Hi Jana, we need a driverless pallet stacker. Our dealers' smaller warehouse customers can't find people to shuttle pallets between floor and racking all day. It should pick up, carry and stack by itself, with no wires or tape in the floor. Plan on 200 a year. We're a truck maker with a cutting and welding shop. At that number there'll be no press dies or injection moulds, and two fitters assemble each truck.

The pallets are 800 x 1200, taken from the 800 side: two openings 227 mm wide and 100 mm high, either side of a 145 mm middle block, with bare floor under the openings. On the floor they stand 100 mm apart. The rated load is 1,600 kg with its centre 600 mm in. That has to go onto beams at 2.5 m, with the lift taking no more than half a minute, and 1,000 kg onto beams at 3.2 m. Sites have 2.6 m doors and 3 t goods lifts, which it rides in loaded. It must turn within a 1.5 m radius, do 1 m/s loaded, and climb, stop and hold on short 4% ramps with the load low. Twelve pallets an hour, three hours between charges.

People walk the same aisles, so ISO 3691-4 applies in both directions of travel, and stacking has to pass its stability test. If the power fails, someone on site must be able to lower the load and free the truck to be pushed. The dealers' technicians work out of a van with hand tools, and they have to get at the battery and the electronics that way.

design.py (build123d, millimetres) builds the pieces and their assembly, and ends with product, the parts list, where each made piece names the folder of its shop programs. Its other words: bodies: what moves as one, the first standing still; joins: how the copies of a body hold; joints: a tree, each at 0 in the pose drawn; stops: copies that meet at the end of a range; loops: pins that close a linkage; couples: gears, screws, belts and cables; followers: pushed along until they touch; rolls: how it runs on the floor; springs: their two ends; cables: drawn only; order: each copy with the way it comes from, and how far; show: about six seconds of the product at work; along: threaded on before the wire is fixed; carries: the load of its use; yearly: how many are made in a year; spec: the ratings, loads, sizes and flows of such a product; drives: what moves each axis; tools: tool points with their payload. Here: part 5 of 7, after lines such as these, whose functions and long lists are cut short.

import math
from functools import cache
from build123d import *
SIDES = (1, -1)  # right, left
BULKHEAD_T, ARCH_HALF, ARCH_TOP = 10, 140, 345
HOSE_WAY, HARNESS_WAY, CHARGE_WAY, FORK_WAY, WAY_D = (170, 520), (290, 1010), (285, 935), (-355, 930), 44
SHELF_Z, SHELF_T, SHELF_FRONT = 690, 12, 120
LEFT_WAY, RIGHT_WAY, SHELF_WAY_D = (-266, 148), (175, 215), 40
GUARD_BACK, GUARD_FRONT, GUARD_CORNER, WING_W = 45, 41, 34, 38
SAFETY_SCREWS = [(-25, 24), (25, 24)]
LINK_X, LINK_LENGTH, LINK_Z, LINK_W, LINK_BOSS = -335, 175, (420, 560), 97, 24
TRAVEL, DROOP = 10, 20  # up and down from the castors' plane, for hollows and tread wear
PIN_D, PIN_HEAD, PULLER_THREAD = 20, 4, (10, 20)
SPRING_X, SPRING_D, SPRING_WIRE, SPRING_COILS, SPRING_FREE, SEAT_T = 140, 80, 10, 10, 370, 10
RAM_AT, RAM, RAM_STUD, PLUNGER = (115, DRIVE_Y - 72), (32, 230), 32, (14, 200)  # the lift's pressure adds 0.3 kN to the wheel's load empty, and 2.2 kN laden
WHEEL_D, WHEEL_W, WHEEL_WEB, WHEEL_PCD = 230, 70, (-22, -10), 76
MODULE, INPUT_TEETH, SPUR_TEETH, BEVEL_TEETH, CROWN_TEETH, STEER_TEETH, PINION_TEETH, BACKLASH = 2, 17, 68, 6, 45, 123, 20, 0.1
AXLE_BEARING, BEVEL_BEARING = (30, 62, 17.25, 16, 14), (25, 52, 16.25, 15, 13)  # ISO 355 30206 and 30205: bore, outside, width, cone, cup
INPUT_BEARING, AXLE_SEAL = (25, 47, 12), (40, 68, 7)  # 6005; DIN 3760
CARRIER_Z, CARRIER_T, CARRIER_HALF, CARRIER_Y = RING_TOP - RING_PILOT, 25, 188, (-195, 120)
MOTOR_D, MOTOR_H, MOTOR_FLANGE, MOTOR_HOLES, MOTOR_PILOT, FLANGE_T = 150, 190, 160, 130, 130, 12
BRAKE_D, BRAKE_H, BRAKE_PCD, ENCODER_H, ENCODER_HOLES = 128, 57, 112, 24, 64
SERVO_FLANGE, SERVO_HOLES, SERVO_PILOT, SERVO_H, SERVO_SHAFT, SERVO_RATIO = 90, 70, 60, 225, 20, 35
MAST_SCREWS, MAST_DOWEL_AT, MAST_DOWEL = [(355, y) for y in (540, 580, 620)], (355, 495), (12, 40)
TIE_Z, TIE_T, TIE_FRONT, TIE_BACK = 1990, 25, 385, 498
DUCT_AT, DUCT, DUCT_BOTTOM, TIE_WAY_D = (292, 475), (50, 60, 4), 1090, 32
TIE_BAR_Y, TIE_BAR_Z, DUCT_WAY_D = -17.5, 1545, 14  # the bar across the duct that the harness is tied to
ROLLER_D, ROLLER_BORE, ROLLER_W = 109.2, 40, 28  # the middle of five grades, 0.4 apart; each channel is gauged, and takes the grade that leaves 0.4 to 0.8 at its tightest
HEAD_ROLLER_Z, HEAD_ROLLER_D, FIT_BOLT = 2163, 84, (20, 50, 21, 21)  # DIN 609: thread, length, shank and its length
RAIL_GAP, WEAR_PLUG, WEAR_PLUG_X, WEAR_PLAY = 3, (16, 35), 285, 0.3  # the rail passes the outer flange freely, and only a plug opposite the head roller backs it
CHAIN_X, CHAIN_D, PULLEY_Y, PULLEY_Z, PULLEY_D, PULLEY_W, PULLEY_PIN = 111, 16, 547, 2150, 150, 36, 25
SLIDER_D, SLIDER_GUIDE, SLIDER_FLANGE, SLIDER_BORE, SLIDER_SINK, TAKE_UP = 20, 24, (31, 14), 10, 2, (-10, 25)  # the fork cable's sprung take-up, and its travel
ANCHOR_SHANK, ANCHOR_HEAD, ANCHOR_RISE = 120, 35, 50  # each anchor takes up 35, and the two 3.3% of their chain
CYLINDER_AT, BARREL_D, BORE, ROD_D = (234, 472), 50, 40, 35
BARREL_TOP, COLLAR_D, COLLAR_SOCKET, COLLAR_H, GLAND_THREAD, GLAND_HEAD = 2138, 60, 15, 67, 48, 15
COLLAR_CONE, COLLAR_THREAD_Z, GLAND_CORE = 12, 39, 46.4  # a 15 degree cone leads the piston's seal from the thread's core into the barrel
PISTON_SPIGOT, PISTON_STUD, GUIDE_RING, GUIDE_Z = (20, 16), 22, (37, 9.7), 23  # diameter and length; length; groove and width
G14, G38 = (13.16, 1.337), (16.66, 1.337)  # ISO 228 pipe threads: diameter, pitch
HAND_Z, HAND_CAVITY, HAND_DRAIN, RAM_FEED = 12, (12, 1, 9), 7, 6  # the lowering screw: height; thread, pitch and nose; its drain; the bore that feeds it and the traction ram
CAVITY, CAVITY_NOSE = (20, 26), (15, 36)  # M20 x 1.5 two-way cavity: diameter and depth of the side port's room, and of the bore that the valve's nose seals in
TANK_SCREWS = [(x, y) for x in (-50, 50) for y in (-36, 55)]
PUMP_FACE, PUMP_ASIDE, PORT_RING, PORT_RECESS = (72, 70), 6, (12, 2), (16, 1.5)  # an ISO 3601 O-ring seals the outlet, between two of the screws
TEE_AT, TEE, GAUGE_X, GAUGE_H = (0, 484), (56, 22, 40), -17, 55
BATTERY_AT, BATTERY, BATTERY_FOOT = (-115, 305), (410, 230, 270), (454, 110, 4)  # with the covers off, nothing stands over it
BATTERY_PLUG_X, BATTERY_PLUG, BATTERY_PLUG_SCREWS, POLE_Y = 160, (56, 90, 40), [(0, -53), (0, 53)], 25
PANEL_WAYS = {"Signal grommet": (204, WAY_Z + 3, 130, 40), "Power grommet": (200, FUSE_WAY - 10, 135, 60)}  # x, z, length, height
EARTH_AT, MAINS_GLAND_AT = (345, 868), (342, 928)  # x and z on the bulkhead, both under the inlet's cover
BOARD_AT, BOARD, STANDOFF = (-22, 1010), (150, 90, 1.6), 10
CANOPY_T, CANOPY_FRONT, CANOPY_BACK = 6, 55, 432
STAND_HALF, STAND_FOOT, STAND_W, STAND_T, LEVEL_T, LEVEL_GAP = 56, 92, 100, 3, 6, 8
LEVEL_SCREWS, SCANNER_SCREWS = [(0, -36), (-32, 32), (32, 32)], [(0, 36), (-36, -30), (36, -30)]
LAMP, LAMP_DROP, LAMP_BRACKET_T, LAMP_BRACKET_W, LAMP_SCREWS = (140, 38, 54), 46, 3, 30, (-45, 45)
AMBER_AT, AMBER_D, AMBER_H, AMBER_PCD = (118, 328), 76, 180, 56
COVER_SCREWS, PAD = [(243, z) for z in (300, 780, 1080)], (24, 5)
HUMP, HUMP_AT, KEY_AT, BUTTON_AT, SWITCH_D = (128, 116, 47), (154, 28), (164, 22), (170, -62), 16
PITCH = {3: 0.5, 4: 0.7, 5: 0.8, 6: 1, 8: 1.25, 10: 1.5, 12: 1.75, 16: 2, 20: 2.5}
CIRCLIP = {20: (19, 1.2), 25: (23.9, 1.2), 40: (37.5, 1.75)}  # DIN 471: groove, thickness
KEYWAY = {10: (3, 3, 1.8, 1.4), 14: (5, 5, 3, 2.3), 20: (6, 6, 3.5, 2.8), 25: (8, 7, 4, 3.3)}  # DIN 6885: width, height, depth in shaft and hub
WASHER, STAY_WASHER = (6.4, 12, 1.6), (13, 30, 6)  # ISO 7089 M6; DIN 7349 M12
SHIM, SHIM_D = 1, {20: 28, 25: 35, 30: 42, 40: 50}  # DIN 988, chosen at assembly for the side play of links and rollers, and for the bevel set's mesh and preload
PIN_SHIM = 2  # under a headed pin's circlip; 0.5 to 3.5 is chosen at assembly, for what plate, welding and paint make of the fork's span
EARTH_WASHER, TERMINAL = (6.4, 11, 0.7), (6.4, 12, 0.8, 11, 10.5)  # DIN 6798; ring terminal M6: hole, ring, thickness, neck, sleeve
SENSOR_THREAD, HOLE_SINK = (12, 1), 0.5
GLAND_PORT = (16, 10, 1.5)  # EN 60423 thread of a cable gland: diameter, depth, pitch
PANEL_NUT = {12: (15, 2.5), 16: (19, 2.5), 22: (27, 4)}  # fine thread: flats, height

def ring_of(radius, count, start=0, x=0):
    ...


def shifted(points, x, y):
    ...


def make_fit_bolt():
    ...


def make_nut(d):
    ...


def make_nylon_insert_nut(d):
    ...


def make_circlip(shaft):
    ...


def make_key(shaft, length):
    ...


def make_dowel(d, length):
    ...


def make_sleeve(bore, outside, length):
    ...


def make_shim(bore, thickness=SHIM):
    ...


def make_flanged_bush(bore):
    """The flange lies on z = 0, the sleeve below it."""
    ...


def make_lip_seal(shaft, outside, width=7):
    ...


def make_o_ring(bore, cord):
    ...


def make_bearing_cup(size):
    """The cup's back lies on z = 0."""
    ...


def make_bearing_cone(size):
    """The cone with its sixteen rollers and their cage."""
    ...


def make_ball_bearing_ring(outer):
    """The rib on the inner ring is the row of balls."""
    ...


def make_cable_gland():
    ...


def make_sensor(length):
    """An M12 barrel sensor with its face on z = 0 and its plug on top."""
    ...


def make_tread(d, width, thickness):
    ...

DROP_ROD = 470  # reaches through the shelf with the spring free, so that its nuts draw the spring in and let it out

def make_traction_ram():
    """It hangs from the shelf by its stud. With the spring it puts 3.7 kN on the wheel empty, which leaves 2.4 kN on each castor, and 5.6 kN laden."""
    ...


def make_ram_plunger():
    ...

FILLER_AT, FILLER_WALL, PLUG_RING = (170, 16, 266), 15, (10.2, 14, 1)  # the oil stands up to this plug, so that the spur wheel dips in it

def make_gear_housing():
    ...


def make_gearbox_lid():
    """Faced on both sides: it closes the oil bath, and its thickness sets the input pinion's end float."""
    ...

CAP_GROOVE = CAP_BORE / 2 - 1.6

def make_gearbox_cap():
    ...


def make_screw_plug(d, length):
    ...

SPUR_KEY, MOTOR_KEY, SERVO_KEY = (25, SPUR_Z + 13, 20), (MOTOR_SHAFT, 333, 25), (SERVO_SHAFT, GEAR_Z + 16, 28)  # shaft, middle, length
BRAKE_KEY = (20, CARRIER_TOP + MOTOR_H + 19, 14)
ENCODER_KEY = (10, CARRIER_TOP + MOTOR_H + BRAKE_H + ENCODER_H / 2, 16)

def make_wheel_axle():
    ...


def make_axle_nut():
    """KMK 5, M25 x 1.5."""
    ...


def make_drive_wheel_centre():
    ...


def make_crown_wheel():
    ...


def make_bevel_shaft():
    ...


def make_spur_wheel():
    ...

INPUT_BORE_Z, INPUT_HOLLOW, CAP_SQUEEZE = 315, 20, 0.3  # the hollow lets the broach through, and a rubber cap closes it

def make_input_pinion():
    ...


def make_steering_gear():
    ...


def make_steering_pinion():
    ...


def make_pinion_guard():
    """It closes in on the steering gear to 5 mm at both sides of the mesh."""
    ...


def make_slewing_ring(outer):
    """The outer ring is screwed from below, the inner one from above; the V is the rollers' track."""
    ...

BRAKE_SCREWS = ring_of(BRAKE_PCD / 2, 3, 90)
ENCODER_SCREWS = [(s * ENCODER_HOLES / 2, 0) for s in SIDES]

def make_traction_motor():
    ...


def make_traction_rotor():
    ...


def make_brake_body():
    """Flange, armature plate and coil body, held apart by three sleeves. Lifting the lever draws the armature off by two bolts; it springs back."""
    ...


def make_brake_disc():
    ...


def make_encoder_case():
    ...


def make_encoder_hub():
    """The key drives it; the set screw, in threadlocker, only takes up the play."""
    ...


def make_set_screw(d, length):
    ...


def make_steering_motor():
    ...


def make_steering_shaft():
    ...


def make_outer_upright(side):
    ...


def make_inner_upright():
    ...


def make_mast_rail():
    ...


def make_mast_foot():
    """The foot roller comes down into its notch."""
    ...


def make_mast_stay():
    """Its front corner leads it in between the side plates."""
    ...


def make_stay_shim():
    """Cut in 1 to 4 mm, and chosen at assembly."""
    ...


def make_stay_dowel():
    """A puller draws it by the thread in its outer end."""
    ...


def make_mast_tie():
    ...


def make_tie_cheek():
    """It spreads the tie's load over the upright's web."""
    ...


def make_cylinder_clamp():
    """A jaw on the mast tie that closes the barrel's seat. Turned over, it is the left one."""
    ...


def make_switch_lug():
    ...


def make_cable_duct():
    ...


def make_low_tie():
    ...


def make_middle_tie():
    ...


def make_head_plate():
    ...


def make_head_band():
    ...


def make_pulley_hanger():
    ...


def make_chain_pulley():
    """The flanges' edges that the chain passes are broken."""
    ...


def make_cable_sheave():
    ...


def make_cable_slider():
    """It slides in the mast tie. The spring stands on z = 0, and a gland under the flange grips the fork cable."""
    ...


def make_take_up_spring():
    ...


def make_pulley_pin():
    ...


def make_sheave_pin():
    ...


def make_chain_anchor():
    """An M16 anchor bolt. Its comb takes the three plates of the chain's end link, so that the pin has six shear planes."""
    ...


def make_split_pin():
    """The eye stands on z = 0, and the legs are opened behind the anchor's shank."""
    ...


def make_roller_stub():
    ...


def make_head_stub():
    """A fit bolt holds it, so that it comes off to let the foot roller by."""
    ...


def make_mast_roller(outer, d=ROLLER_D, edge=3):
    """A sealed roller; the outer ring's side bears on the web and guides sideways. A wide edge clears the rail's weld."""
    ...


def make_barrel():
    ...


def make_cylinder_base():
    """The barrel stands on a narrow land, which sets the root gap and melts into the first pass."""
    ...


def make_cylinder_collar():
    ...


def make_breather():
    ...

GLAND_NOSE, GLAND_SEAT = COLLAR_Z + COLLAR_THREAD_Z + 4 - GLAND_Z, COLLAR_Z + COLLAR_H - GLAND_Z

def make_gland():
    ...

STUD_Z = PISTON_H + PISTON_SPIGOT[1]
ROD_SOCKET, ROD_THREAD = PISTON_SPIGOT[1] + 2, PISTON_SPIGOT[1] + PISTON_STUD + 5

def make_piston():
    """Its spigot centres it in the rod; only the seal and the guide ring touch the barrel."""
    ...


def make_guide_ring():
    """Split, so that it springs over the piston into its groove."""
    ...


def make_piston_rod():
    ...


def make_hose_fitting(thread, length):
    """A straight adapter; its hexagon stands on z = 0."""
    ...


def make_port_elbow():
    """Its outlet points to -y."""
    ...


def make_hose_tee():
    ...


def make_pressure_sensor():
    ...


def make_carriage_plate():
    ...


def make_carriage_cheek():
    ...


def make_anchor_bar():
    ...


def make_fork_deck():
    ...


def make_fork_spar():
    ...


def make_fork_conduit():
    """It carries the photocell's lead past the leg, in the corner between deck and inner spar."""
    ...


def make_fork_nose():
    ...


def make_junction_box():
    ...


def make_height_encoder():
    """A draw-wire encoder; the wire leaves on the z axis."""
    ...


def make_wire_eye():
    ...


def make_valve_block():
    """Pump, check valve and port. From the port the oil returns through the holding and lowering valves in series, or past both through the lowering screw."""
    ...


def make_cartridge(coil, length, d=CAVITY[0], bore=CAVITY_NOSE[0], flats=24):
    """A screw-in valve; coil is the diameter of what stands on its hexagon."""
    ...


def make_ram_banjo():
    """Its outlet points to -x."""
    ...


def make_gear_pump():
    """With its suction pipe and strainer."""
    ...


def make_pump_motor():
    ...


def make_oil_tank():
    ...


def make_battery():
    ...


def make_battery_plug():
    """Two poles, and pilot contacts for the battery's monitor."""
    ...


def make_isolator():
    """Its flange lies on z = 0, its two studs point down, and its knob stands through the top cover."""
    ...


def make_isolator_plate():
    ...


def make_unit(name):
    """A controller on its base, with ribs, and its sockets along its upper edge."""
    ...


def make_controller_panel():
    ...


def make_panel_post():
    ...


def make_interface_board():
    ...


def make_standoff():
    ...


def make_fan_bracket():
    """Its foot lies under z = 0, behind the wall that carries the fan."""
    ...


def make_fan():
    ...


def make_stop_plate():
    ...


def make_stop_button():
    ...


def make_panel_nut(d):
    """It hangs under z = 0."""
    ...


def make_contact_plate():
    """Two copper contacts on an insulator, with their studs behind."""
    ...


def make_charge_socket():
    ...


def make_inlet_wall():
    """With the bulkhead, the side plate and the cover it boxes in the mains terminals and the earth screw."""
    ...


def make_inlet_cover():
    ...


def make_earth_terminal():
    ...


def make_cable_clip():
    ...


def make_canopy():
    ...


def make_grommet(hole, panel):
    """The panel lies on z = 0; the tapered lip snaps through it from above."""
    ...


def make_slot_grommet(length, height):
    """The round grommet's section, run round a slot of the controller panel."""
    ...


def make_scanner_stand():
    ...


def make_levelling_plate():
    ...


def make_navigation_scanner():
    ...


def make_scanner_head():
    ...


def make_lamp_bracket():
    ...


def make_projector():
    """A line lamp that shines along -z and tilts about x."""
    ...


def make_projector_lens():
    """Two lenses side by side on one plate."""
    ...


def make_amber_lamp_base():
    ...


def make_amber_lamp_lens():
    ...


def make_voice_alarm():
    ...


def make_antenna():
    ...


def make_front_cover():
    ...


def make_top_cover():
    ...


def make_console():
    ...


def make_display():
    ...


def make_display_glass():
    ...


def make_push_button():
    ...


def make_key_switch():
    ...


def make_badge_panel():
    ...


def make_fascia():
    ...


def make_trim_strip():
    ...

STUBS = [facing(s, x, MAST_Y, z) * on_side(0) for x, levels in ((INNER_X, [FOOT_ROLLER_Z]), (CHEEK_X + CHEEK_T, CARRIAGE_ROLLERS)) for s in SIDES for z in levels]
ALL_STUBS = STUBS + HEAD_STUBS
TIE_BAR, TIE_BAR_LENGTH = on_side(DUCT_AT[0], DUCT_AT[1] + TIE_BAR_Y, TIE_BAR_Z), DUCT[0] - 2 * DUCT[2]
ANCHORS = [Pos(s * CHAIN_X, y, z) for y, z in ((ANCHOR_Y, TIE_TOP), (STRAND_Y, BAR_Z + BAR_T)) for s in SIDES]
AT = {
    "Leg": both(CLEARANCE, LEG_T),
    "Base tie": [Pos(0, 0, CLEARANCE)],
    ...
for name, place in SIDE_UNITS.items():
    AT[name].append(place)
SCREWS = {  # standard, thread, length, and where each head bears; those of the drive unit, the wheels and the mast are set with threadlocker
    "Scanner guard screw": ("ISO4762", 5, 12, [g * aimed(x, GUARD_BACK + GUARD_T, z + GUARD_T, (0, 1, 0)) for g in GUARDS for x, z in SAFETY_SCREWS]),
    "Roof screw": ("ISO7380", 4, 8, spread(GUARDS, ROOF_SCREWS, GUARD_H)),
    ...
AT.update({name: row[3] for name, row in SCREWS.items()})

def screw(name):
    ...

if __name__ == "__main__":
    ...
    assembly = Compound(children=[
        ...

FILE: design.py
        AT["Traction ram"][0] * make_traction_ram(),  # Traction ram-1
        AT["Ram plunger"][0] * make_ram_plunger(),  # Ram plunger-1
        AT["Ram nut"][0] * make_nut(16),  # Ram nut-1
        AT["Droop switch"][0] * make_sensor(40),  # Droop switch-1
        AT["Gear housing"][0] * make_gear_housing(),  # Gear housing-1
        AT["Gearbox lid"][0] * make_gearbox_lid(),  # Gearbox lid-1
        *[at * make_dowel(6, 24) for at in AT["Lid dowel"]],  # Lid dowel
        AT["Gearbox cap"][0] * make_gearbox_cap(),  # Gearbox cap-1
        AT["Cap O-ring"][0] * make_o_ring(2 * CAP_GROOVE, 2),  # Cap O-ring-1
        *[at * make_sleeve(*PLUG_RING) for at in AT["Sealing ring"]],  # Sealing ring
        *[at * make_screw_plug(10, 8) for at in AT["Oil plug"]],  # Oil plug
        AT["Vent plug"][0] * make_screw_plug(10, 8),  # Vent plug-1
        *[at * make_bearing_cup(AXLE_BEARING) for at in AT["Axle bearing cup"]],  # Axle bearing cup
        *[at * make_bearing_cone(AXLE_BEARING) for at in AT["Axle bearing cone"]],  # Axle bearing cone
        AT["Axle seal"][0] * make_lip_seal(AXLE_SEAL[0], AXLE_SEAL[1] + CAP_SQUEEZE),  # Axle seal-1
        AT["Wheel axle"][0] * make_wheel_axle(),  # Wheel axle-1
        AT["Crown shim"][0] * make_shim(AXLE_BEARING[0]),  # Crown shim-1
        AT["Crown wheel"][0] * make_crown_wheel(),  # Crown wheel-1
        AT["Axle nut"][0] * make_axle_nut(),  # Axle nut-1
        AT["Drive wheel centre"][0] * make_drive_wheel_centre(),  # Drive wheel centre-1
        AT["Drive wheel tread"][0] * make_tread(WHEEL_D, WHEEL_W, 20),  # Drive wheel tread-1
        *[at * make_bearing_cup(BEVEL_BEARING) for at in AT["Bevel bearing cup"]],  # Bevel bearing cup
        *[at * make_bearing_cone(BEVEL_BEARING) for at in AT["Bevel bearing cone"]],  # Bevel bearing cone
        AT["Bevel shaft"][0] * make_bevel_shaft(),  # Bevel shaft-1
        *[at * make_shim(BEVEL_BEARING[0]) for at in AT["Bevel shim"]],  # Bevel shim
        AT["Spur key"][0] * make_key(*SPUR_KEY[::2]),  # Spur key-1
        AT["Spur wheel"][0] * make_spur_wheel(),  # Spur wheel-1
        AT["Input pinion"][0] * make_input_pinion(),  # Input pinion-1
        AT["Pinion cap"][0] * make_dowel(INPUT_HOLLOW + CAP_SQUEEZE, 4),  # Pinion cap-1
        *[at * make_ball_bearing_ring(True) for at in AT["Input bearing outer ring"]],  # Input bearing outer ring
        *[at * make_ball_bearing_ring(False) for at in AT["Input bearing inner ring"]],  # Input bearing inner ring
        AT["Input seal"][0] * make_lip_seal(25, 40),  # Input seal-1
        AT["Steering gear"][0] * make_steering_gear(),  # Steering gear-1
        AT["Slewing outer ring"][0] * make_slewing_ring(True),  # Slewing outer ring-1
        AT["Slewing inner ring"][0] * make_slewing_ring(False),  # Slewing inner ring-1
        AT["Traction motor"][0] * make_traction_motor(),  # Traction motor-1
        AT["Traction rotor"][0] * make_traction_rotor(),  # Traction rotor-1
        AT["Motor key"][0] * make_key(*MOTOR_KEY[::2]),  # Motor key-1
        AT["Brake key"][0] * make_key(*BRAKE_KEY[::2]),  # Brake key-1
        AT["Encoder key"][0] * make_key(*ENCODER_KEY[::2]),  # Encoder key-1
        AT["Brake body"][0] * make_brake_body(),  # Brake body-1
        AT["Brake disc"][0] * make_brake_disc(),  # Brake disc-1
        AT["Encoder case"][0] * make_encoder_case(),  # Encoder case-1
        AT["Encoder hub"][0] * make_encoder_hub(),  # Encoder hub-1
        AT["Encoder set screw"][0] * make_set_screw(3, 3),  # Encoder set screw-1
        AT["Steering motor"][0] * make_steering_motor(),  # Steering motor-1
        AT["Steering shaft"][0] * make_steering_shaft(),  # Steering shaft-1
        AT["Steering key"][0] * make_key(*SERVO_KEY[::2]),  # Steering key-1
        AT["Steering pinion"][0] * make_steering_pinion(),  # Steering pinion-1
        AT["Steering circlip"][0] * make_circlip(SERVO_SHAFT),  # Steering circlip-1
        AT["Pinion guard"][0] * make_pinion_guard(),  # Pinion guard-1
        *[at * make_sensor(80) for at in AT["Inductive switch"]],  # Inductive switch
        AT["Outer upright"][0] * make_outer_upright(1),  # Outer upright-1
        AT["Left outer upright"][0] * make_outer_upright(-1),  # Left outer upright-1
        *[at * make_mast_foot() for at in AT["Mast foot"]],  # Mast foot
        *[at * make_dowel(*MAST_DOWEL) for at in AT["Mast dowel"]],  # Mast dowel
        *[at * make_mast_stay() for at in AT["Mast stay"]],  # Mast stay
        *[at * make_stay_shim() for at in AT["Stay shim"]],  # Stay shim
        *[at * make_sleeve(*STAY_WASHER) for at in AT["Stay washer"]],  # Stay washer
        *[at * make_stay_dowel() for at in AT["Stay dowel"]],  # Stay dowel
        AT["Mast tie"][0] * make_mast_tie(),  # Mast tie-1
        AT["Tie grommet"][0] * make_grommet(TIE_WAY_D, TIE_T),  # Tie grommet-1
        *[at * make_cylinder_clamp() for at in AT["Cylinder clamp"]],  # Cylinder clamp
        *[at * make_tie_cheek() for at in AT["Tie cheek"]],  # Tie cheek
        *[at * make_set_screw(*WEAR_PLUG) for at in AT["Wear plug"]],  # Wear plug
        *[at * make_nut(16) for at in AT["Wear plug nut"]],  # Wear plug nut
        AT["Switch lug"][0] * make_switch_lug(),  # Switch lug-1
        AT["Cable duct"][0] * make_cable_duct(),  # Cable duct-1
        AT["Tie bar"][0] * make_sleeve(4, 7, TIE_BAR_LENGTH),  # Tie bar-1
        AT["Duct grommet"][0] * make_grommet(DUCT_WAY_D, DUCT[2]),  # Duct grommet-1
        *[at * make_inner_upright() for at in AT["Inner upright"]],  # Inner upright
        *[at * make_mast_rail() for at in AT["Mast rail"]],  # Mast rail
        AT["Low tie"][0] * make_low_tie(),  # Low tie-1
        AT["Middle tie"][0] * make_middle_tie(),  # Middle tie-1
        AT["Head plate"][0] * make_head_plate(),  # Head plate-1
        AT["Head band"][0] * make_head_band(),  # Head band-1
        *[at * make_pulley_hanger() for at in AT["Pulley hanger"]],  # Pulley hanger
        *[at * make_chain_pulley() for at in AT["Chain pulley"]],  # Chain pulley
        *[at * make_flanged_bush(PULLEY_PIN) for at in AT["Pulley bush"]],  # Pulley bush
        AT["Pulley pin"][0] * make_pulley_pin(),  # Pulley pin-1
        AT["Sheave pin"][0] * make_sheave_pin(),  # Sheave pin-1
        *[at * make_shim(PULLEY_PIN, PIN_SHIM) for at in AT["Pulley shim"]],  # Pulley shim
        *[at * make_circlip(PULLEY_PIN) for at in AT["Pulley circlip"]],  # Pulley circlip
        AT["Cable sheave"][0] * make_cable_sheave(),  # Cable sheave-1
        *[at * make_chain_anchor() for at in AT["Chain anchor"]],  # Chain anchor
        *[at * make_nut(16) for at in AT["Anchor nut"]],  # Anchor nut
        *[at * make_split_pin() for at in AT["Split pin"]],  # Split pin
        AT["Cable slider"][0] * make_cable_slider(),  # Cable slider-1
        AT["Take up spring"][0] * make_take_up_spring(),  # Take up spring-1
        AT["Slider circlip"][0] * make_circlip(SLIDER_D),  # Slider circlip-1
        *[at * make_cable_gland() for at in AT["Cable gland"]],  # Cable gland
        *[at * make_roller_stub() for at in AT["Roller stub"]],  # Roller stub
        *[at * make_head_stub() for at in AT["Head stub"]],  # Head stub
        *[at * make_fit_bolt() for at in AT["Head bolt"]],  # Head bolt
        *[at * make_shim(ROLLER_BORE) for at in AT["Roller shim"]],  # Roller shim
        *[at * make_mast_roller(False) for at in AT["Roller inner ring"]],  # Roller inner ring
        *[at * make_mast_roller(True) for at in AT["Roller outer ring"]],  # Roller outer ring
        *[at * make_mast_roller(False) for at in AT["Head roller inner ring"]],  # Head roller inner ring
        *[at * make_mast_roller(True, HEAD_ROLLER_D, 6) for at in AT["Head roller outer ring"]],  # Head roller outer ring
        *[at * make_circlip(ROLLER_BORE) for at in AT["Roller circlip"]],  # Roller circlip
        *[at * make_cylinder_base() for at in AT["Cylinder base"]],  # Cylinder base
        *[at * make_barrel() for at in AT["Barrel"]],  # Barrel
        *[at * make_cylinder_collar() for at in AT["Cylinder collar"]],  # Cylinder collar
        *[at * make_breather() for at in AT["Breather"]],  # Breather
        *[at * make_gland() for at in AT["Gland"]],  # Gland
        *[at * make_lip_seal(ROD_D, ROD_D + 10) for at in AT["Rod seal"]],  # Rod seal
        *[at * make_piston() for at in AT["Piston"]],  # Piston
        *[at * make_lip_seal(BORE - 10.4, BORE + 1) for at in AT["Piston seal"]],  # Piston seal
        *[at * make_guide_ring() for at in AT["Guide ring"]],  # Guide ring
        *[at * make_piston_rod() for at in AT["Piston rod"]],  # Piston rod
        *[at * make_hose_fitting(G14[0], 30) for at in AT["Burst valve"]],  # Burst valve
        AT["Hose tee"][0] * make_hose_tee(),  # Hose tee-1
        AT["Pressure sensor"][0] * make_pressure_sensor(),  # Pressure sensor-1
        AT["Carriage plate"][0] * make_carriage_plate(),  # Carriage plate-1
        *[at * make_carriage_cheek() for at in AT["Carriage cheek"]],  # Carriage cheek
        AT["Anchor bar"][0] * make_anchor_bar(),  # Anchor bar-1
        *[at * make_fork_spar() for at in AT["Fork spar"]],  # Fork spar
        *[at * make_fork_deck() for at in AT["Fork deck"]],  # Fork deck
        *[at * make_fork_nose() for at in AT["Fork nose"]],  # Fork nose
        *[at * make_fork_conduit() for at in AT["Fork conduit"]],  # Fork conduit
        *[at * make_sensor(40) for at in AT["Photocell"]],  # Photocell
        *[at * make_panel_nut(SENSOR_THREAD[0]) for at in AT["Sensor nut"]],  # Sensor nut
        AT["Junction box"][0] * make_junction_box(),  # Junction box-1
        AT["Wire eye"][0] * make_wire_eye(),  # Wire eye-1
        AT["Height encoder"][0] * make_height_encoder(),  # Height encoder-1
        AT["Valve block"][0] * make_valve_block(),  # Valve block-1
        AT["Check valve"][0] * make_cartridge(18, 16),  # Check valve-1
        AT["Holding valve"][0] * make_cartridge(36, 56),  # Holding valve-1
        AT["Lowering valve"][0] * make_cartridge(36, 62),  # Lowering valve-1
        AT["Relief valve"][0] * make_cartridge(22, 40),  # Relief valve-1
        AT["Lowering screw"][0] * make_cartridge(18, 24, *HAND_CAVITY[::2], 17),  # Lowering screw-1
        AT["Ram banjo"][0] * make_ram_banjo(),  # Ram banjo-1
        AT["Port elbow"][0] * make_port_elbow(),  # Port elbow-1
        AT["Gear pump"][0] * make_gear_pump(),  # Gear pump-1
        AT["Pump O-ring"][0] * make_o_ring(*PORT_RING),  # Pump O-ring-1
        AT["Oil tank"][0] * make_oil_tank(),  # Oil tank-1
        AT["Pump motor"][0] * make_pump_motor(),  # Pump motor-1
        AT["Battery"][0] * make_battery(),  # Battery-1
        AT["Battery plug"][0] * make_battery_plug(),  # Battery plug-1
        AT["Isolator plate"][0] * make_isolator_plate(),  # Isolator plate-1
        AT["Isolator"][0] * make_isolator(),  # Isolator-1
        AT["Controller panel"][0] * make_controller_panel(),  # Controller panel-1
        AT["Signal grommet"][0] * make_slot_grommet(*PANEL_WAYS["Signal grommet"][2:]),  # Signal grommet-1
        AT["Power grommet"][0] * make_slot_grommet(*PANEL_WAYS["Power grommet"][2:]),  # Power grommet-1
        *[at * make_panel_post() for at in AT["Panel post"]],  # Panel post
        AT["Traction controller"][0] * make_unit("Traction controller"),  # Traction controller-1
        AT["Steering drive"][0] * make_unit("Steering drive"),  # Steering drive-1
        *[at * make_unit("Contactor") for at in AT["Contactor"]],  # Contactor
        AT["Fuse holder"][0] * make_unit("Fuse holder"),  # Fuse holder-1
        AT["Computer"][0] * make_unit("Computer"),  # Computer-1
        AT["Safety controller"][0] * make_unit("Safety controller"),  # Safety controller-1
        AT["Key relay"][0] * make_unit("Key relay"),  # Key relay-1
        AT["Charger"][0] * make_unit("Charger"),  # Charger-1
        AT["Converter"][0] * make_unit("Converter"),  # Converter-1
        AT["Pump controller"][0] * make_unit("Pump controller"),  # Pump controller-1
        AT["Earth washer"][0] * make_sleeve(*EARTH_WASHER),  # Earth washer-1
        AT["Earth terminal"][0] * make_earth_terminal(),  # Earth terminal-1
        *[at * make_grommet(SHELF_WAY_D, SHELF_T) for at in AT["Shelf grommet"]],  # Shelf grommet
        *[at * make_grommet(WAY_D, BULKHEAD_T) for at in AT["Bulkhead grommet"]],  # Bulkhead grommet
        *[at * make_cable_clip() for at in AT["Cable clip"]],  # Cable clip
        *[at * make_standoff() for at in AT["Standoff"]],  # Standoff
        AT["Interface board"][0] * make_interface_board(),  # Interface board-1
        *[at * make_fan_bracket() for at in AT["Fan bracket"]],  # Fan bracket
        *[at * make_fan() for at in AT["Fan"]],  # Fan
        *[at * make_nylon_insert_nut(4) for at in AT["Fan nut"]],  # Fan nut
        *[at * make_stop_plate() for at in AT["Stop plate"]],  # Stop plate
        *[at * make_stop_button() for at in AT["Stop button"]],  # Stop button
        *[at * make_panel_nut(22) for at in AT["Stop button nut"]],  # Stop button nut
        AT["Contact plate"][0] * make_contact_plate(),  # Contact plate-1
        AT["Charge socket"][0] * make_charge_socket(),  # Charge socket-1
        AT["Inlet wall"][0] * make_inlet_wall(),  # Inlet wall-1
        AT["Inlet cover"][0] * make_inlet_cover(),  # Inlet cover-1
        AT["Canopy"][0] * make_canopy(),  # Canopy-1
        AT["Grommet"][0] * make_grommet(20, CANOPY_T),  # Grommet-1
        AT["Scanner stand"][0] * make_scanner_stand(),  # Scanner stand-1
        *[at * make_sleeve(5.3, 10, LEVEL_GAP) for at in AT["Levelling spacer"]],  # Levelling spacer
        AT["Levelling plate"][0] * make_levelling_plate(),  # Levelling plate-1
        AT["Navigation scanner"][0] * make_navigation_scanner(),  # Navigation scanner-1
        AT["Scanner head"][0] * make_scanner_head(),  # Scanner head-1
        *[at * make_lamp_bracket() for at in AT["Lamp bracket"]],  # Lamp bracket
        *[at * make_projector() for at in AT["Projector"]],  # Projector
        *[at * make_projector_lens() for at in AT["Projector lens"]],  # Projector lens
        AT["Amber lamp base"][0] * make_amber_lamp_base(),  # Amber lamp base-1
        AT["Amber lamp lens"][0] * make_amber_lamp_lens(),  # Amber lamp lens-1
        AT["Voice alarm"][0] * make_voice_alarm(),  # Voice alarm-1
        AT["Antenna"][0] * make_antenna(),  # Antenna-1
        AT["Fascia"][0] * make_fascia(),  # Fascia-1
        AT["Trim strip"][0] * make_trim_strip(),  # Trim strip-1
        *[at * make_sleeve(6.6, *PAD) for at in AT["Cover pad"]],  # Cover pad
        AT["Top cover"][0] * make_top_cover(),  # Top cover-1
        AT["Front cover"][0] * make_front_cover(),  # Front cover-1
        *[at * make_sleeve(*WASHER) for at in AT["Cover washer"]],  # Cover washer
        AT["Badge panel"][0] * make_badge_panel(),  # Badge panel-1
        AT["Console"][0] * make_console(),  # Console-1
        *[at * make_nut(4) for at in AT["Console nut"]],  # Console nut
        AT["Display"][0] * make_display(),  # Display-1
        AT["Display glass"][0] * make_display_glass(),  # Display glass-1
        *[at * make_push_button() for at in AT["Push button"]],  # Push button
        AT["Key switch"][0] * make_key_switch(),  # Key switch-1
        *[at * make_panel_nut(SWITCH_D) for at in AT["Switch nut"]],  # Switch nut
        *[at * screw("Scanner guard screw") for at in AT["Scanner guard screw"]],  # Scanner guard screw
        *[at * screw("Roof screw") for at in AT["Roof screw"]],  # Roof screw
        *[at * screw("Bumper screw") for at in AT["Bumper screw"]],  # Bumper screw
        *[at * screw("Castor screw") for at in AT["Castor screw"]],  # Castor screw
        *[at * screw("Lid screw") for at in AT["Lid screw"]],  # Lid screw
        *[at * screw("Cap screw") for at in AT["Cap screw"]],  # Cap screw
        *[at * screw("Wheel screw") for at in AT["Wheel screw"]],  # Wheel screw
        *[at * screw("Outer ring screw") for at in AT["Outer ring screw"]],  # Outer ring screw
        *[at * screw("Inner ring screw") for at in AT["Inner ring screw"]],  # Inner ring screw
        *[at * screw("Motor screw") for at in AT["Motor screw"]],  # Motor screw
        *[at * screw("Brake screw") for at in AT["Brake screw"]],  # Brake screw
        *[at * screw("Encoder screw") for at in AT["Encoder screw"]],  # Encoder screw
        *[at * screw("Servo screw") for at in AT["Servo screw"]],  # Servo screw
        *[at * screw("Mast screw") for at in AT["Mast screw"]],  # Mast screw
        *[at * screw("Stay screw") for at in AT["Stay screw"]],  # Stay screw
        *[at * screw("Clamp screw") for at in AT["Clamp screw"]],  # Clamp screw
        *[at * screw("Tie bar screw") for at in AT["Tie bar screw"]],  # Tie bar screw
        *[at * screw("Rod screw") for at in AT["Rod screw"]],  # Rod screw
        AT["Tee screw"][0] * screw("Tee screw"),  # Tee screw-1
        *[at * screw("Height encoder screw") for at in AT["Height encoder screw"]],  # Height encoder screw
        *[at * screw("Junction screw") for at in AT["Junction screw"]],  # Junction screw
        *[at * screw("Pump screw") for at in AT["Pump screw"]],  # Pump screw
        *[at * screw("Tank screw") for at in AT["Tank screw"]],  # Tank screw
        *[at * screw("Block screw") for at in AT["Block screw"]],  # Block screw
        *[at * screw("Pump motor screw") for at in AT["Pump motor screw"]],  # Pump motor screw
        *[at * screw("Battery screw") for at in AT["Battery screw"]],  # Battery screw
        *[at * screw("Battery plug screw") for at in AT["Battery plug screw"]],  # Battery plug screw
        *[at * screw("Isolator screw") for at in AT["Isolator screw"]],  # Isolator screw
        *[at * screw("Panel screw") for at in AT["Panel screw"]],  # Panel screw
        *[at * screw("Post screw") for at in AT["Post screw"]],  # Post screw
        *[at * screw("Unit screw") for at in AT["Unit screw"]],  # Unit screw
        *[at * screw("Contactor screw") for at in AT["Contactor screw"]],  # Contactor screw
        AT["Earth screw"][0] * screw("Earth screw"),  # Earth screw-1
        *[at * screw("Inlet cover screw") for at in AT["Inlet cover screw"]],  # Inlet cover screw
        *[at * screw("Charger screw") for at in AT["Charger screw"]],  # Charger screw
        *[at * screw("Board screw") for at in AT["Board screw"]],  # Board screw
        *[at * screw("Fan bracket screw") for at in AT["Fan bracket screw"]],  # Fan bracket screw
        *[at * screw("Fan screw") for at in AT["Fan screw"]],  # Fan screw
        *[at * screw("Stop plate screw") for at in AT["Stop plate screw"]],  # Stop plate screw
        *[at * screw("Contact screw") for at in AT["Contact screw"]],  # Contact screw
        *[at * screw("Canopy screw") for at in AT["Canopy screw"]],  # Canopy screw
        *[at * screw("Stand screw") for at in AT["Stand screw"]],  # Stand screw
        *[at * screw("Levelling screw") for at in AT["Levelling screw"]],  # Levelling screw
        *[at * screw("Scanner screw") for at in AT["Scanner screw"]],  # Scanner screw
        *[at * screw("Bracket screw") for at in AT["Bracket screw"]],  # Bracket screw
        *[at * screw("Projector screw") for at in AT["Projector screw"]],  # Projector screw
        *[at * screw("Amber lamp screw") for at in AT["Amber lamp screw"]],  # Amber lamp screw
        *[at * screw("Alarm screw") for at in AT["Alarm screw"]],  # Alarm screw
        *[at * screw("Cover screw") for at in AT["Cover screw"]],  # Cover screw
        *[at * screw("Top cover screw") for at in AT["Top cover screw"]],  # Top cover screw
        *[at * screw("Console screw") for at in AT["Console screw"]],  # Console screw
    ])


# The product

def c(name, *numbers):
    """The names of a piece's copies: those numbered, or all."""
    return [f"{name}-{n}" for n in numbers or range(1, len(AT[name]) + 1)]


def every(*names):
    return [copy for name in names for copy in c(name)]


def made(material, finish, *names, **words):
    return {name: {"folder": name.lower().replace(" ", "_"), "material": material, "finish": finish, **words} for name in names}


def bought(what, material, finish, grams, threads=(), **words):
    return {"bought": what, "material": material, "finish": finish, "grams": grams, **({"threads": list(threads)} if threads else {}), **words}


def thread(d, start, end, male=False, pitch=None):
    return {"male": male, "d": d, "pitch": pitch or PITCH[d], "from": list(start), "to": list(end)}


def tapped(d, points, z0, z1):
    return [thread(d, (x, y, z0), (x, y, z1)) for x, y in points]


def stud(d, pitch, z0, z1, male=True):
    return [thread(d, (0, 0, z0), (0, 0, z1), male, pitch)]


def joined(how, first, second):
    """Each of the first copies is joined to its share of the second."""
    return [[a, second[k * len(second) // len(first)], how] for k, a in enumerate(first)]


def point(place, x=0, y=0, z=0):
    return [round(v, 3) for v in (place * Pos(x, y, z)).position]


def heading(place, way=(0, 0, 1)):
    return [round(b - a, 3) for a, b in zip(point(place), point(place, *way))]


def hinge(name, on, moves, place, **words):
    return {"name": name, "type": "hinge", "on": on, "moves": moves, "at": point(place), "axis": heading(place), **words}


def put(copies, way=None, travel=150, **words):
    return {"put": copies, **({"from": list(way), "travel": travel} if way else {}), **words}


def each(copies, way, travel=150):
    return [put([copy], way, travel) for copy in copies]


def along(copies, sign=1, travel=60, unit=()):
    """Each copy comes along its own z axis; unit: the other pieces of the same bought unit."""
    steps = {}
    for copy in copies:
        name, _, number = copy.rpartition("-")
        steps.setdefault(tuple(sign * v + 0 for v in heading(AT[name][int(number) - 1])), []).extend([copy] + [f"{other}-{number}" for other in unit])
    return [put(names, way, travel) for way, names in steps.items()]


def screwed(name, *numbers):
    return along(c(name, *numbers), travel=SCREWS[name][2] + 5)


def rollers(*numbers, kind="Roller"):
    """Shim, roller, shim and circlip; the head rollers' shims and circlips are numbered on from the others'."""
    seats = [n + len(STUBS) * (kind != "Roller") for n in numbers]
    return [*along(c("Roller shim", *seats)), *along(c(f"{kind} inner ring", *numbers), unit=[f"{kind} outer ring"]), *along(c("Roller shim", *(n + len(ALL_STUBS) for n in seats))), *along(c("Roller circlip", *seats))]


def anchored(*numbers):
    """Upper nut, anchor, adjusting nut, lock nut and split pin."""
    upper, lower, lock = (c("Anchor nut", *(n + k * len(ANCHORS) for n in numbers)) for k in range(3))
    return [put(upper, ABOVE), put(c("Chain anchor", *numbers), ABOVE), put(lower, BELOW, 60), put(lock, BELOW, 60), *along(c("Split pin", *numbers), travel=30)]


def group(name, *steps):
    return {"group": name, "steps": list(steps)}


RIGHT, LEFT, FRONT, BACK, ABOVE, BELOW = (1, 0, 0), (-1, 0, 0), (0, -1, 0), (0, 1, 0), (0, 0, 1), (0, 0, -1)
S355, BLACK, RED, BRIGHT, ZINC = "structural steel S355", "#232327 paint", "#c41a22 paint", "ground steel", "zinc steel"
LINK_SWING = [round(math.degrees(math.asin(rise / LINK_LENGTH)), 2) for rise in (-DROOP, TRAVEL)]
SIDE_NAMES = ("right", "left")
WORKING_BAR, RELIEF_BAR, NEWTONS_A_BAR = 170, 180, 0.95 * 2 * math.pi * BORE ** 2 / 40  # both cylinders, less the seals' friction

LOAD_WHEEL = "polyurethane load wheel 80 x 70 with two 6204 bearings, 600 kg"
CASTOR = "heavy swivel castor 150 x 58, polyurethane, plate 135 x 110, 700 kg"
DRIVE_WHEEL = "polyurethane drive wheel 230 x 70, five holes on 76, 1120 kg"
BEVEL_SET = f"spiral bevel gear set {BEVEL_TEETH}:{CROWN_TEETH} for a drive unit, lapped pair"
SLEWING_RING = "sealed crossed roller bearing 90 x 210 x 25, both rings counterbored, static 76.8 kN"
TRACTION_MOTOR = "AC traction motor 24 V 1.5 kW, 2770 rpm, 5.2 N m"
SPRING_BRAKE = "spring-applied brake size 10 with hand release and varistor, sprung for 9 N m, 24 V 30 W, bore 20"  # 2.35 kN at the tread: 9% of the laden weight, and under the 3 kN at which the laden wheel would slide at full droop
TRACTION_RAM = "single-acting hydraulic plunger cylinder 14 x 150, 250 bar, with M16 end stud and hose nipple"
ENCODER = "hollow-shaft safety encoder 24 V, 1024 lines, with a second, sine-cosine output, bore 10 with keyway"
STEERING_MOTOR = f"AC servo motor 24 V 400 W with safe absolute encoder and planetary gearbox {SERVO_RATIO}:1"
MAST_ROLLER = f"sealed mast roller bearing {ROLLER_BORE} x {ROLLER_D}, in graded diameters, 29 kN"
HEAD_ROLLER = f"sealed mast roller bearing {ROLLER_BORE} x {HEAD_ROLLER_D}, full complement of cylindrical rollers, 45 kN"
NAVIGATION = "360 degree laser navigation scanner 24 V 10 W, Ethernet"
PROJECTOR = "blue LED line projector 24 V 18 W"
AMBER = "amber LED warning lamp 24 V 5 W"
TOUCH_DISPLAY = "7 inch touch display 24 V 6 W, with adhesive gasket"
STOP_BUTTON = "mushroom-head emergency stop for a 22 mm hole, 24 V, two opening contacts"

PIECES = {
    **made(S355, BLACK, "Leg", "Base tie", "Mast tie", "Right side plate", "Left side plate", "Castor shelf", "Link lug", "Shelf", "Floor plate", "Skirt", "Link", "Carrier cheek", "Gearbox lid",
           "Outer upright", "Left outer upright", "Mast foot", "Mast stay", "Switch lug", "Inner upright", "Mast rail", "Low tie", "Head plate", "Head band", "Pulley hanger", "Roller stub", "Barrel", "Cylinder base",
           "Middle tie", "Tie cheek", "Cylinder clamp", "Carriage cheek", "Anchor bar", "Fork deck", "Fork nose"),
    **made("wear steel 450 HB", BLACK, "Carriage plate", "Fork spar"),
    **made(S355, BLACK, "Cylinder collar", threads=stud(GLAND_THREAD, 1.5, COLLAR_THREAD_Z, COLLAR_H, False)),
    **made(S355, BLACK, "Bulkhead", threads=[thread(GLAND_PORT[0], (*MAINS_GLAND_AT, BULKHEAD_T), (*MAINS_GLAND_AT, 0), pitch=GLAND_PORT[2])]),
    **made(S355, BLACK, "Carrier plate", threads=tapped(16, [(SPRING_X, 0)], CARRIER_T, 0)),
    **made(S355, ZINC, "Rocker"),
    **made("mild steel S235", BLACK, "Scanner guard", "Guard wing", "Roof pad", "Pinion guard", "Cable duct", "Fork conduit", "Isolator plate", "Inlet wall", "Canopy", "Scanner stand", "Lamp bracket", "Levelling plate"),
    **made("mild steel S235", ZINC, "Castor shim", "Stay shim", "Fan bracket", "Panel post", "Inlet cover"),
    **made("mild steel S235", "yellow paint", "Stop plate"),
    **made("alloy steel 42CrMo4", ZINC, "Load axle", "Rocker pin", "Link pin", "Pulley pin", "Sheave pin"),
    **made("steel C45", ZINC, "Spring seat", "Gearbox cap", "Head stub"),
    **made("steel C45", "blackened steel", "Chain pulley"),
    **made("alloy steel 42CrMo4", "steel", "Wheel axle", "Steering gear"),
    **made("case-hardening steel 16MnCr5", "steel", "Spur wheel", "Input pinion", "Steering pinion"),
    **made("spring steel", "blue paint", "Drive spring"),
    **made("spring steel", "blackened steel", "Take up spring"),
    **made("acetal (POM)", "black plastic", "Cable slider", threads=stud(*GLAND_PORT[::2], -SLIDER_FLANGE[1], GLAND_PORT[1] - SLIDER_FLANGE[1], False)),
    **made("ductile iron", "dark grey paint", "Gear housing"),
    **made("cast iron", "steel", "Gland", threads=stud(GLAND_THREAD, 1.5, GLAND_NOSE, GLAND_SEAT - 4)),
    **made("cast iron", "steel", "Piston", threads=stud(16, 2, STUD_Z + 4, STUD_Z + PISTON_STUD)),
    **made("hardened shaft steel", "chrome", "Piston rod", threads=stud(16, 2, ROD_SOCKET, ROD_THREAD, False)),
    **made("acetal (POM)", "black plastic", "Cable sheave"),
    **made("aluminium 6061-T6", "aluminium", "Valve block"),
    **made("aluminium 5052-H32", "aluminium", "Controller panel", "Trim strip"),
    **made("FR4", "green plastic", "Interface board"),
    **made("ABS", RED, "Front cover", "Top cover"),
    **made("ABS", "#26262e plastic", "Console", "Fascia", "Badge panel"),
    **{name: {"bought": f"{standard} M{d}x{length}", "finish": "blackened steel"} for name, (standard, d, length, _) in SCREWS.items()},
    **{name: {"bought": "ISO4032 M16"} for name in ("Drop nut", "Anchor nut", "Ram nut", "Wear plug nut")},
    "Console nut": {"bought": "ISO4032 M4"}, "Fan nut": {"bought": "ISO10511 M4"}, "Cover washer": {"bought": "ISO7089 M6", "finish": "blackened steel"},

    "Drop rod": {"bought": f"ROD M16x{DROP_ROD}"}, "Lid dowel": {"bought": "ISO2338 6x24"}, "Cap O-ring": {"bought": "ORING 134x2"},
    "Mast dowel": {"bought": "ISO2338 12x40"}, "Pump O-ring": {"bought": "ORING 12x2"},
    "Stay washer": bought("heavy washer DIN 7349 13 x 30 x 6", "steel", "blackened steel", 27),
    "Stay dowel": bought("hardened dowel pin ISO 8735 12 m6 x 36, with puller thread", "hardened steel", BRIGHT, 29),
    "Wear plug": bought("set screw M16 x 35 with a brass pad", "steel", "blackened steel", 52, stud(16, PITCH[16], 0, -WEAR_PLUG[1])),
    "Split pin": bought("opened split pin ISO 1234 4 x 25", "mild steel", ZINC, 2.5, set=True),
    "Input bearing outer ring": bought("deep groove ball bearing 25 x 47 x 12, clearance C3, 11.9 kN", "bearing steel 100Cr6", BRIGHT, 42),
    "Input bearing inner ring": bought("deep groove ball bearing 25 x 47 x 12, clearance C3, 11.9 kN", "bearing steel 100Cr6", BRIGHT, 38),
    **{name: bought(f"shaft circlip DIN 471 {shaft} x {CIRCLIP[shaft][1]}, groove {CIRCLIP[shaft][0]} x {CIRCLIP[shaft][1] + 0.1:g}", "spring steel", "blackened spring steel", grams)
       for name, shaft, grams in (("Link circlip", PIN_D, 1.3), ("Pulley circlip", PULLEY_PIN, 1.8), ("Roller circlip", ROLLER_BORE, 6), ("Steering circlip", SERVO_SHAFT, 1.3), ("Slider circlip", SLIDER_D, 1.3))},
    "Cable gland": {"bought": "GLAND M16"}, "Encoder set screw": {"bought": "ISO4026 M3x3"}, "Rod lock nut": {"bought": "ISO4032 M16"},
    **{name: bought(f"parallel key DIN 6885 A {KEYWAY[shaft][0]} x {KEYWAY[shaft][1]} x {length}", "steel C45", "steel", round(KEYWAY[shaft][0] * KEYWAY[shaft][1] * length / 135, 1))
       for name, (shaft, _, length) in (("Spur key", SPUR_KEY), ("Motor key", MOTOR_KEY), ("Brake key", BRAKE_KEY), ("Encoder key", ENCODER_KEY), ("Steering key", SERVO_KEY))},
    "Safety scanner": bought("safety laser scanner 24 V 6 W, 270 degrees, two safe outputs", "aluminium", "#17171a plastic", 800, [thread(5, (x, GUARD_BACK, z), (x, GUARD_BACK - 10, z)) for x, z in SAFETY_SCREWS]),
    "Bumper edge": bought("contact safety edge 26 x 33 with clip-in T-foot, 24 V, two channels, formed to length", "rubber EPDM", "#1c1c1e rubber", 1100),
    "Bumper rail": bought("C-rail 24 x 9 for a safety edge, bent and drilled by the edge's supplier", "aluminium", "black paint", 520),
    **{name: bought(f"shim ring DIN 988 {bore} x {SHIM_D[bore]} x {PIN_SHIM}", "spring steel", "steel", bore / 4) for name, bore in (("Link pin shim", PIN_D), ("Pulley shim", PULLEY_PIN))},
    "Traction ram": bought(TRACTION_RAM, "steel", ZINC, 1250, stud(16, PITCH[16], RAM_STUD, 0)),
    "Ram plunger": bought(TRACTION_RAM, "hardened steel", "chrome", 240),
    "Ram banjo": bought("banjo hose fitting G1/4 with a 0.6 mm orifice, 250 bar", "steel", ZINC, 75, stud(*G14, 0, -10)),  # it damps the wheel, and lets 2 l/min out if the ram's hose fails
    "Droop switch": bought("inductive safety switch M12 x 40, 24 V, range 4 mm, two outputs", "brass", "nickel", 28, stud(*SENSOR_THREAD, 0, 40)),
    **{name: bought(f"shim ring DIN 988 {bore} x {SHIM_D[bore]} x {SHIM}", "spring steel", "steel", bore / 7) for name, bore in (("Link shim", PIN_D), ("Bevel shim", 25), ("Crown shim", 30), ("Roller shim", ROLLER_BORE))},
    "Rocker bush": bought("wrapped bush 20 x 23 x 8", "steel, PTFE lined", "bronze", 6),
    "Link bush": bought("flanged composite bush 20 x 23 x 16.5", "steel, PTFE lined", "bronze", 16),
    "Pulley bush": bought("flanged composite bush 25 x 28 x 16.5", "steel, PTFE lined", "bronze", 20),
    "Spring pin": bought("spring pin ISO 8752 6 x 45", "spring steel", "blackened steel", 6),
    "Load wheel bearings": bought(LOAD_WHEEL, "bearing steel", BRIGHT, 130),
    "Load wheel core": bought(LOAD_WHEEL, "steel", "steel", 1150),
    "Load wheel tread": bought(LOAD_WHEEL, "polyurethane", "#b5482a plastic", 180),
    "Castor plate": bought(CASTOR, "steel", ZINC, 1700),
    "Castor fork": bought(CASTOR, "steel", ZINC, 1400),
    "Castor wheel": bought(CASTOR, "polyurethane on cast iron", "#b5482a plastic", 2650),
    "Drive wheel centre": bought(DRIVE_WHEEL, "cast iron", "grey paint", 4400),
    "Drive wheel tread": bought(DRIVE_WHEEL, "polyurethane", "#b5482a plastic", 1100),
    "Oil plug": bought("screw plug DIN 908 M10 x 1", "steel", ZINC, 7, stud(10, 1, 0, -8)),
    "Vent plug": bought("vent plug M10 x 1 with pressure valve", "steel", ZINC, 7, stud(10, 1, 0, -8)),
    "Sealing ring": bought("sealing ring DIN 7603 A 10 x 14 x 1", "copper", "copper", 0.7),
    "Pinion cap": bought(f"sealing cap {INPUT_HOLLOW} x 4", "rubber NBR", "black rubber", 2),  # a steel cup in a thin rubber skin, which takes the squeeze
    "Axle bearing cup": bought("taper roller bearing 30206, 30 x 62 x 17.25", "bearing steel 100Cr6", BRIGHT, 75),
    "Axle bearing cone": bought("taper roller bearing 30206, 30 x 62 x 17.25", "bearing steel 100Cr6", BRIGHT, 155),
    "Bevel bearing cup": bought("taper roller bearing 30205, 25 x 52 x 16.25", "bearing steel 100Cr6", BRIGHT, 50),
    "Bevel bearing cone": bought("taper roller bearing 30205, 25 x 52 x 16.25", "bearing steel 100Cr6", BRIGHT, 100),
    "Axle seal": bought("shaft seal 40 x 68 x 7", "rubber NBR", "black rubber", 24),
    "Input seal": bought("shaft seal 25 x 40 x 7", "rubber NBR", "black rubber", 9),
    "Rod seal": bought("rod wiper seal 35 x 45 x 7", "polyurethane rubber", "blue rubber", 4),
    "Piston seal": bought("piston U-cup seal 30 x 40 x 7, 400 bar", "polyurethane rubber", "blue rubber", 4),
    "Guide ring": bought("split piston guide ring 37 x 40 x 9.5, ISO 10766", "acetal (POM)", "black plastic", 2.5),
    "Crown wheel": bought(BEVEL_SET, "case-hardened steel", "steel", 1150),
    "Bevel shaft": bought(BEVEL_SET, "case-hardened steel", "steel", 560),
    "Axle nut": bought("lock nut KMK 5, M25 x 1.5, with locking insert", "steel", "steel", 36, stud(25, 1.5, 0, 9, False)),
    "Slewing outer ring": bought(SLEWING_RING, "bearing steel", BRIGHT, 3040),
    "Slewing inner ring": bought(SLEWING_RING, "bearing steel", BRIGHT, 1860),
    "Traction motor": bought(TRACTION_MOTOR, "aluminium", "#3a3d42 paint", 11500, tapped(6, BRAKE_SCREWS, MOTOR_H, MOTOR_H - 16)),
    "Traction rotor": bought(TRACTION_MOTOR, "steel", "steel", 5000),
    "Brake body": bought(SPRING_BRAKE, "steel", ZINC, 3200, tapped(3, ENCODER_SCREWS, BRAKE_H, BRAKE_H - 8)),
    "Brake disc": bought(SPRING_BRAKE, "steel", "black plastic", 255),
    "Encoder case": bought(ENCODER, "aluminium", "black plastic", 110),
    "Encoder hub": bought(ENCODER, "steel", "steel", 35, [thread(3, (-8, 0, ENCODER_H + 4), (-5, 0, ENCODER_H + 4))]),
    "Steering motor": bought(STEERING_MOTOR, "aluminium", "#2b2b2e paint", 4200),
    "Steering shaft": bought(STEERING_MOTOR, "steel", "steel", 450),
    "Inductive switch": bought("inductive switch M12 x 80, 24 V, range 4 mm", "brass", "nickel", 45, stud(*SENSOR_THREAD, 0, 80)),
    "Sensor nut": bought("sensor lock nut M12 x 1", "brass", "nickel", 2, stud(*SENSOR_THREAD, 0, -PANEL_NUT[12][1], False)),
    "Photocell": bought("photoelectric sensor M12 x 40, 24 V", "brass", "nickel", 28, stud(*SENSOR_THREAD, 0, 40)),
    "Levelling spacer": bought("polyurethane spring 5.3 x 10 x 10", "polyurethane rubber", "red rubber", 0.7),  # pressed to 8; each screw tilts the scanner against its spring
    "Chain anchor": bought("comb anchor bolt M16 for leaf chain BL534, with its 5.96 mm pin and a split pin hole, 49 kN", "alloy steel", ZINC, 300, stud(16, 2, 0, -ANCHOR_SHANK)),
    "Roller inner ring": bought(MAST_ROLLER, "bearing steel", BRIGHT, 400),
    "Roller outer ring": bought(MAST_ROLLER, "bearing steel", BRIGHT, 1550),
    "Head roller inner ring": bought(HEAD_ROLLER, "bearing steel", BRIGHT, 400),
    "Head roller outer ring": bought(HEAD_ROLLER, "bearing steel", BRIGHT, 750),
    "Head bolt": bought("hexagon fit bolt DIN 609 M20 x 50, 8.8", "steel", "blackened steel", 200, stud(FIT_BOLT[0], PITCH[20], -FIT_BOLT[3], -FIT_BOLT[1])),
    "Tie bar": bought("threaded spacer M4, 7 x 42", "brass", "nickel", 9, stud(4, PITCH[4], 0, 12, False) + stud(4, PITCH[4], TIE_BAR_LENGTH, TIE_BAR_LENGTH - 12, False)),
    "Breather": bought("sintered breather M5", "brass", "brass", 2, stud(5, 0.8, 0, -5)),
    "Burst valve": bought("hose-burst valve adapter G1/4, 350 bar, closing at 12 l/min", "steel", ZINC, 55, stud(*G14, 0, -10)),  # 1.7 times its share of the lowering flow; if one shuts first, its cylinder takes 290 bar
    "Port elbow": bought("adjustable hose elbow G3/8, 250 bar", "steel", ZINC, 95, stud(*G38, 0, -10)),
    "Hose tee": bought("hydraulic tee block G3/8 with a G1/4 gauge port, 250 bar", "steel", ZINC, 320, [thread(G14[0], (GAUGE_X, 0, TEE[2]), (GAUGE_X, 0, TEE[2] - 12), pitch=G14[1])]),
    "Pressure sensor": bought("two-channel pressure sensor G1/4, 250 bar, 24 V", "stainless steel", "steel", 70, stud(*G14, 0, -10)),
    "Junction box": bought("sensor junction box, four M12 ports", "PA6", "yellow plastic", 90),
    "Wire eye": bought("eye screw M5 x 10", "steel", ZINC, 5, stud(5, 0.8, 0, -10)),
    "Height encoder": bought("two-channel draw-wire absolute encoder 5 m, 24 V", "aluminium", "aluminium", 750),
    "Check valve": bought("cartridge check valve M20 x 1.5, 250 bar", "steel", ZINC, 90, stud(CAVITY[0], 1.5, 0, -11)),
    "Holding valve": bought("solenoid seat valve M20 x 1.5, shut without current, 250 bar, 24 V 14 W with suppressor diode", "steel", "black plastic", 300, stud(CAVITY[0], 1.5, 0, -11)),
    "Lowering valve": bought("pressure-compensated proportional lowering valve M20 x 1.5, shut without current, 14 l/min at most, 250 bar, 24 V 20 W", "steel", "black plastic", 380,
                             stud(CAVITY[0], 1.5, 0, -11)),  # 0.19 m/s at the forks, whatever the load
    "Lowering screw": bought("manual emergency lowering valve M12 x 1 with knob and 1 mm orifice, 250 bar", "steel", "red paint", 60, stud(*HAND_CAVITY[:2], 0, -11)),  # 0.07 m/s laden
    "Relief valve": bought(f"cartridge relief valve M20 x 1.5, set to {RELIEF_BAR} bar", "steel", ZINC, 150, stud(CAVITY[0], 1.5, 0, -11)),
    "Gear pump": bought("hydraulic gear pump 3.2 cm3, 210 bar, with suction strainer", "aluminium", "aluminium", 1300),
    "Oil tank": bought("power pack oil tank 7 l with flange seal, brass inserts, filler and breather", "HDPE", "#e6e2d4 plastic", 1100, tapped(6, TANK_SCREWS, 0, -12)),
    "Pump motor": bought("DC pump motor 24 V 3 kW, 2600 rpm, S3 15%", "steel", "#2b2b2e paint", 10500),
    "Battery": bought("lithium iron phosphate battery 24 V 173 Ah with protection board, thermistors, 250 A fuse and lifting eyes", "steel", "#2f4f8a paint", 45000,  # cells 25 kg; case, foot and eyes 14; bars, board and fuse 6
                      tapped(5, shifted(BATTERY_PLUG_SCREWS, BATTERY_PLUG_X, 0), BATTERY[2], BATTERY[2] - 10)),
    "Battery plug": bought("two-pole power connector 320 A with pilot contacts, screw-locked", "PA6", "grey plastic", 380),
    "Isolator": bought("main isolator switch 24 V 300 A with lockable knob", "PA6", "black plastic", 300),
    "Traction controller": bought("AC traction controller 24 V 200 A, CAN, with precharge and safe torque off", "aluminium", "#2b2b2e plastic", 1700),
    "Steering drive": bought("servo drive 24 V 60 A, CAN, with precharge, safe torque off and safe position", "aluminium", "#3d4652 plastic", 550),
    "Pump controller": bought("DC pump controller 24 V 200 A, CAN, with ramps, precharge and an enable input", "aluminium", "#2b2b2e plastic", 800),
    "Contactor": bought("DC contactor 24 V 250 A with mirror contact and coil suppressor", "PA6", "#55585c plastic", 480),
    "Fuse holder": bought("fuse holder with a live bar (15 and 80 A), a switched bar (40, 150 and 200 A) and a minus bar", "PA6", "black plastic", 750),
    "Computer": bought("fanless vehicle computer 24 V 25 W with Wi-Fi, CAN and Ethernet", "aluminium", "aluminium", 1500),
    "Safety controller": bought("two-channel safety controller 24 V 5 W, with relay outputs, and speed, position and analogue inputs", "PA6", "yellow plastic", 700),
    "Key relay": bought("relay module 24 V 20 A with four outputs", "PA6", "black plastic", 160),
    "Charger": bought("on-board charger 24 V 60 A, CAN, with a relay for the docking contacts and a drive-inhibit contact", "aluminium", "aluminium", 3200),
    "Converter": bought("isolated DC converter 24 V to 24 V, 240 W", "aluminium", "aluminium", 520),
    "Standoff": bought("hexagon standoff M3 x 10, male and female", "brass", "brass", 2, stud(3, 0.5, 0, -6) + stud(3, 0.5, STANDOFF, STANDOFF - 7, False)),
    "Fan": bought("axial fan 92 x 92 x 25, 24 V 3 W, 87 m3/h", "PBT", "black plastic", 95),
    "Stop button": bought(STOP_BUTTON, "PA6", "#a01820 plastic", 56, stud(22, 1.5, -0.5, -14)),
    "Stop button nut": bought(STOP_BUTTON, "PA6", "grey plastic", 4, stud(22, 1.5, 0, -4, False)),
    "Contact plate": bought("charging contact plate, two poles, 100 A", "copper", "#cfc8c0 plastic", 650),
    "Charge socket": bought("flanged mains inlet 230 V 16 A with fuse, earth pin and cap", "PA6", "grey plastic", 160),
    "Navigation scanner": bought(NAVIGATION, "aluminium", "#2a2a30 paint", 650, tapped(5, SCANNER_SCREWS, 0, 9)),
    "Scanner head": bought(NAVIGATION, "PC", "#b3202a plastic", 150),
    "Projector": bought(PROJECTOR, "aluminium", "#1d1d22 paint", 520, [thread(6, (s * LAMP[0] / 2, 0, 0), (s * (LAMP[0] / 2 - 11), 0, 0)) for s in SIDES]),
    "Projector lens": bought(PROJECTOR, "PC", "#38b0ff plastic", 25),
    "Amber lamp base": bought(AMBER, "ABS", "black plastic", 180, tapped(5, ring_of(AMBER_PCD / 2, 3, 90), 0, -12)),
    "Amber lamp lens": bought(AMBER, "PC", "#ffa818 plastic", 80),
    "Voice alarm": bought("voice alarm 24 V 10 W", "ABS", "#34343c plastic", 350),
    "Antenna": bought("Wi-Fi antenna with adhesive pad", "ABS", "black plastic", 30),
    **{name: bought(f"rubber grommet for a {hole} mm hole, {hole} x {hole - 5}, {panel} mm panel", "rubber EPDM", "black rubber", hole * panel / 60)
       for name, hole, panel in (("Grommet", 20, CANOPY_T), ("Duct grommet", DUCT_WAY_D, DUCT[2]), ("Tie grommet", TIE_WAY_D, TIE_T), ("Shelf grommet", SHELF_WAY_D, SHELF_T), ("Bulkhead grommet", WAY_D, BULKHEAD_T))},
